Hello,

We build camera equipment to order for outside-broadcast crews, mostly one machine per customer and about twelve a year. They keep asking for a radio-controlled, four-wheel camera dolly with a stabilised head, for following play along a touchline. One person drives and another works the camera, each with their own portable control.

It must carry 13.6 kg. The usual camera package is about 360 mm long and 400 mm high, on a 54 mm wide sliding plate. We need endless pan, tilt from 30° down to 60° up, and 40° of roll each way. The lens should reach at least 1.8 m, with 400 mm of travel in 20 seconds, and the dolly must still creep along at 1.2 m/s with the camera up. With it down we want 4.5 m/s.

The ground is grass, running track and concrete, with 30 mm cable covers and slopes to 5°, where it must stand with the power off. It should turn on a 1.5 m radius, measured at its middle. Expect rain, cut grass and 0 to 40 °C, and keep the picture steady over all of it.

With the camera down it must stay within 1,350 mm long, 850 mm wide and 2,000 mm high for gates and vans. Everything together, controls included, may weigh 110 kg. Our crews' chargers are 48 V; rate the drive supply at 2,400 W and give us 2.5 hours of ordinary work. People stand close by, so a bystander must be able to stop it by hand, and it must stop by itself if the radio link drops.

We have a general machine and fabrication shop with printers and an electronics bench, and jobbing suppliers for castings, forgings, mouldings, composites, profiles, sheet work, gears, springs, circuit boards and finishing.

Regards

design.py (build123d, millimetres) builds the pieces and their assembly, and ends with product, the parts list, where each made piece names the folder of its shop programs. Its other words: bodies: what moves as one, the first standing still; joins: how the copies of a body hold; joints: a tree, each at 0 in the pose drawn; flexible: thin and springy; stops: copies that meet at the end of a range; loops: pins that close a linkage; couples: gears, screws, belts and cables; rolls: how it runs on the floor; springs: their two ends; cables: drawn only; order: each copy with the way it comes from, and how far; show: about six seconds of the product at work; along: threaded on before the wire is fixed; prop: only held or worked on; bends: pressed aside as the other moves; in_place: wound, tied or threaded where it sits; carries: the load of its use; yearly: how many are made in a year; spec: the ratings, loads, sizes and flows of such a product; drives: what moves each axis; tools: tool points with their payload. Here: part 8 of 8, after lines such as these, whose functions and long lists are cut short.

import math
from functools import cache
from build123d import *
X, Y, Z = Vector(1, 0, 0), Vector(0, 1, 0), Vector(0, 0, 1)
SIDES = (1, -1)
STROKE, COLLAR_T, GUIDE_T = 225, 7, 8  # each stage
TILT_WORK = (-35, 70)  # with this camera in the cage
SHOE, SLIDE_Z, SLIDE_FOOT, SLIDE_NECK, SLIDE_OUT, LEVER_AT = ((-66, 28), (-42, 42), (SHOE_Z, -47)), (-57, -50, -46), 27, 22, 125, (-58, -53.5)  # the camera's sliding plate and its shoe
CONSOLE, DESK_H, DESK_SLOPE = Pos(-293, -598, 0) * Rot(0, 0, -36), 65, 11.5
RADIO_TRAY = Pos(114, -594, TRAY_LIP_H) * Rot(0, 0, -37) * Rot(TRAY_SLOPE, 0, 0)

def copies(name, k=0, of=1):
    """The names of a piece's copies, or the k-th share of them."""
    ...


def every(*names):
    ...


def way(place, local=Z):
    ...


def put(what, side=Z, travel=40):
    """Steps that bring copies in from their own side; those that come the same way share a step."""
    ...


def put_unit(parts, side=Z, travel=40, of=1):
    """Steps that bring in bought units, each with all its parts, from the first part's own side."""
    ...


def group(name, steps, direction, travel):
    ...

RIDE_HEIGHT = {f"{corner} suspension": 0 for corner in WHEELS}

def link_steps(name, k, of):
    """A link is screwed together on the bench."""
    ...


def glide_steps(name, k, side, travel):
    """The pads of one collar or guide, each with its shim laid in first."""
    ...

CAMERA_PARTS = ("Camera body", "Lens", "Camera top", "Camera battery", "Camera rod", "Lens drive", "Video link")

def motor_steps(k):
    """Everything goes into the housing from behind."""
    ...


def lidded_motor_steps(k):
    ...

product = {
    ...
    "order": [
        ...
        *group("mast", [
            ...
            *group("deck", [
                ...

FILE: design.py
                *group("lift core", [
                    {"put": ["Screw carrier-1"]}, *put(copies("Lift cable bush")[2:], travel=15), *put_unit(["Lift motor", "Lift motor shaft"]), *put("Lift motor screw"),
                    *put_unit(["Lift bearing outer", "Lift bearing inner"], -Z, of=2)[:1], *put_unit(["Lift bearing outer", "Lift bearing inner"], of=2)[1:],
                    *group("middle guide", [{"put": ["Middle guide-1"]}, *glide_steps("Guide", 0, -Z, 10)], Z, 200),
                    *group("fixed nut", [{"put": ["Fixed nut-1", "Hanging screw-1"]}, *put("Nut plate", -Z, 300), *put(copies("Lift nut screw", 0, 2)), *put(["End sensor-2"], -Z, 50), *put(["Sensor nut-2"], travel=25),
                                         *put("Lead post"), *put("Lead post screw", travel=20), {"put": every("Cable tie"), "in_place": "tied"}], Z, 40),
                    *group("inner stage", [{"put": ["Rising nut-1", "Standing screw-1"]}, *put("Nut carrier", travel=270), *put(copies("Lift nut screw", 1, 2)),
                                           *group("inner guide", [{"put": ["Inner guide-1"]}, *glide_steps("Guide", 1, -Z, 10)], Z, 270),
                                           *group("inner tube", [{"put": ["Inner tube-1"]}, *put("Tube nut", travel=10), *put("Head cable bush", travel=10)], Z, 270), *put(copies("Stage screw", 1, 2))], Z, 310),
                    *put("Middle tube", travel=500), *put(copies("Stage screw", 0, 2)), *glide_steps("Collar", 1, Z, 25), *put("Middle collar", travel=150), *put(copies("Collar screw", 1, 2)),
                    *put("Motor gear", -Z), *put("Screw gear", -Z), *put("Gear pin", travel=30), *put("Gear set screw", travel=10)], Z, 300),
                *put("Rod head screw", travel=260), *put("Outer tube", travel=540), *put("Tube foot screw"), *glide_steps("Collar", 0, Z, 25), *put("Outer collar", travel=170), *put(copies("Collar screw", 0, 2)),
                *put("Column socket", travel=10), *put("Column socket screw", travel=10), *put("Column plug", travel=15),
                *group("red clamp", [{"put": ["Clamp saddle-1"]}, *put(copies("Clamp insert")[:-1], travel=10),
                                     *group("red arm", [{"put": ["Red arm-1"]}, *put(copies("Clamp insert")[-1:], travel=10), *put("Red arm insert", travel=10), *put("Arm strip")], X, 20),
                                     *put("Red arm screw", travel=70), *put("Service socket"), *put("Socket screw")], Z, 540),
                *put("Clamp foot screw"), *put("Outer duct", -X), *put("Clamp strap", -X), *put("Clamp screw"), *put("Head sleeve", travel=120), *put("Sleeve screw"),
                *group("duct cap", [{"put": ["Duct cap-1"]}, *put("Duct insert", travel=10), *put("Inner duct", -Z), *put("Duct screw")], Z, 500), *put("Duct cap screw"),
                *group("stop box", [{"put": ["Stop box-1"]}, *put("Stop box insert", travel=10), *put("Stop button", travel=60), *put(["Switch ring-1"], travel=130)], Y, 60), *put("Stop box screw"),
            ], Z, 180),
            *put(["Heave buffer-2"], -Z, 10), *put("Stop washer"), *put("Stop washer screw"), *put("Link spacer", travel=8),
            *group("isolator link", link_steps("Link", 0, 1), -Z, 6), *put(["Link bolt-1"], travel=150), *put(["Link bolt-2"], travel=60),
        ], Z, 200), *put("Post foot screw"),
        *group("gimbal base", [{"put": ["Pan body-1"]}, *put("Head plate", -Z), *put("Pan foot screw")], Z, 20), *put("Head plate screw"),
        *group("pan motor", [*motor_steps(0), *group("pan board", [{"put": ["Driver board-1"]}, *put("Board grommet", travel=10)], -Z, 40), *put("Pan board screw")], Z, 70), *put("Pan body screw"),
        *group("pack mount", [{"put": ["Pack mount-1"]}, *put("Pack insert", travel=10)], -X, 40), *put("Connector pod", X - Y, 60), *put("Mount screw"), *put("Pod button", travel=15),
        *put("Right gimbal battery", Y), *put("Left gimbal battery", -Y), *put("Pack screw", travel=55),
        *group("pan hub", [{"put": ["Pan hub-1"]}, *put("Stop tube", travel=50)], Z, 20), *put("Pan arm screw", travel=60), *put("Pan arm"), *put("Pan lid"), *put("Pan lid screw"), *put("Pan lever"), *put("Arm plug"), *lidded_motor_steps(1),
        *put("Roll stop", travel=15), *put("Gimbal yoke", -X), *put("Yoke screw", travel=50), *put(["Link bush-1"], travel=50), *put("Yoke plug"), *put("Roll lock"), *lidded_motor_steps(2), *lidded_motor_steps(3),
        {"group": "stop post", "steps": [{"put": ["Cage post-1"]}, *put("Tilt stop", travel=25)]},
        *({"put": [post], "path": [[0, -s * 8, 0], [-80, 0, 0]]} for post, s in zip(("@stop post", "Cage post-2"), SIDES)), *put("Cage post screw"), *put(copies("Link bush")[1:], travel=25), *put("Tilt lock", travel=30), *put("Post knob", travel=12),
        *put("Cage bar", -X), *put("Cage bar screw"), *put("Camera plate"), *put("Plate washer", travel=10), *put("Camera plate screw"), *put("Inertial sensor"), {"put": every("Sensor screw"), "path": [[0, 0, -50], [-250, 0, 0]]},
        *put("Camera shoe"), *({"put": [screw], "path": [[0, 0, -60], [-320, 0, 0]]} for screw in copies("Shoe screw")), *put_unit(CAMERA_PARTS, -X, 3 * SLIDE_OUT), *put("Clamp lever"),
        *put_unit(["Camera catch", "Catch pin"], travel=25),
        *group("console", [
            {"put": ["Console body-1"]}, *put("Rail nut", travel=10), *put("Console rail", Y), *put("Rail screw"), *put("Joystick", travel=50),
            *put("Rocker bush", travel=10), *put("Lead clip", -Z, 20), *put("Lead clip screw", travel=15), *put("Rocker"), *put("Strap eye"), *put("Left rocker guard"), *put("Right rocker guard"),
            *group("monitor", [{"put": ["Monitor bracket-1"]}, *put("Bracket insert", travel=10), *put("Wing", -Z), *put("Wing screw"), *put_unit(["Monitor", "Monitor screen"], -Y), *put("Monitor screw")], Z, 20),
            *put("Console screw", travel=15)], way(CONSOLE, -Y), 100),
        *group("radio", [
            {"put": ["Radio tray-1"]}, *(step for k in (0, 1) for step in group(f"tray leg {k + 1}", [{"put": copies("Tray leg", k, 2)}, *put(copies("Leg insert", k, 2), travel=10)], way(RADIO_TRAY, -Z), 20)),
            *put_unit(["Radio", "Radio screen", "Stick ring"], Y, 200), *put("Strap post"), *put("Radio tray screw", travel=15), {"put": every("Strap ring"), "in_place": "threaded"}], way(RADIO_TRAY, -Y), 100),
    ],
    "show": [
        {"move": {"console": 250, "radio": 250, **RIDE_HEIGHT}, "seconds": 0.6},
        {"move": {"front drive": 300, "rear drive": 300, "pan": 40, "tilt": -15, **RIDE_HEIGHT}, "seconds": 1.8},
        {"move": {"lift": STROKE, "front steering": 20, "rear steering": -20, "pan": -70, "tilt": TILT_WORK[0], "roll axis": 15, **RIDE_HEIGHT}, "seconds": 2},
        {"move": {"front drive": 480, "rear drive": 480, "front steering": 0, "rear steering": 0, "lift": 60, "pan": 0, "tilt": TILT_WORK[1], "roll axis": -30, **RIDE_HEIGHT}, "seconds": 2},
        {"move": {"tilt": 0, "roll axis": 0, **RIDE_HEIGHT}, "seconds": 1},
    ],
}
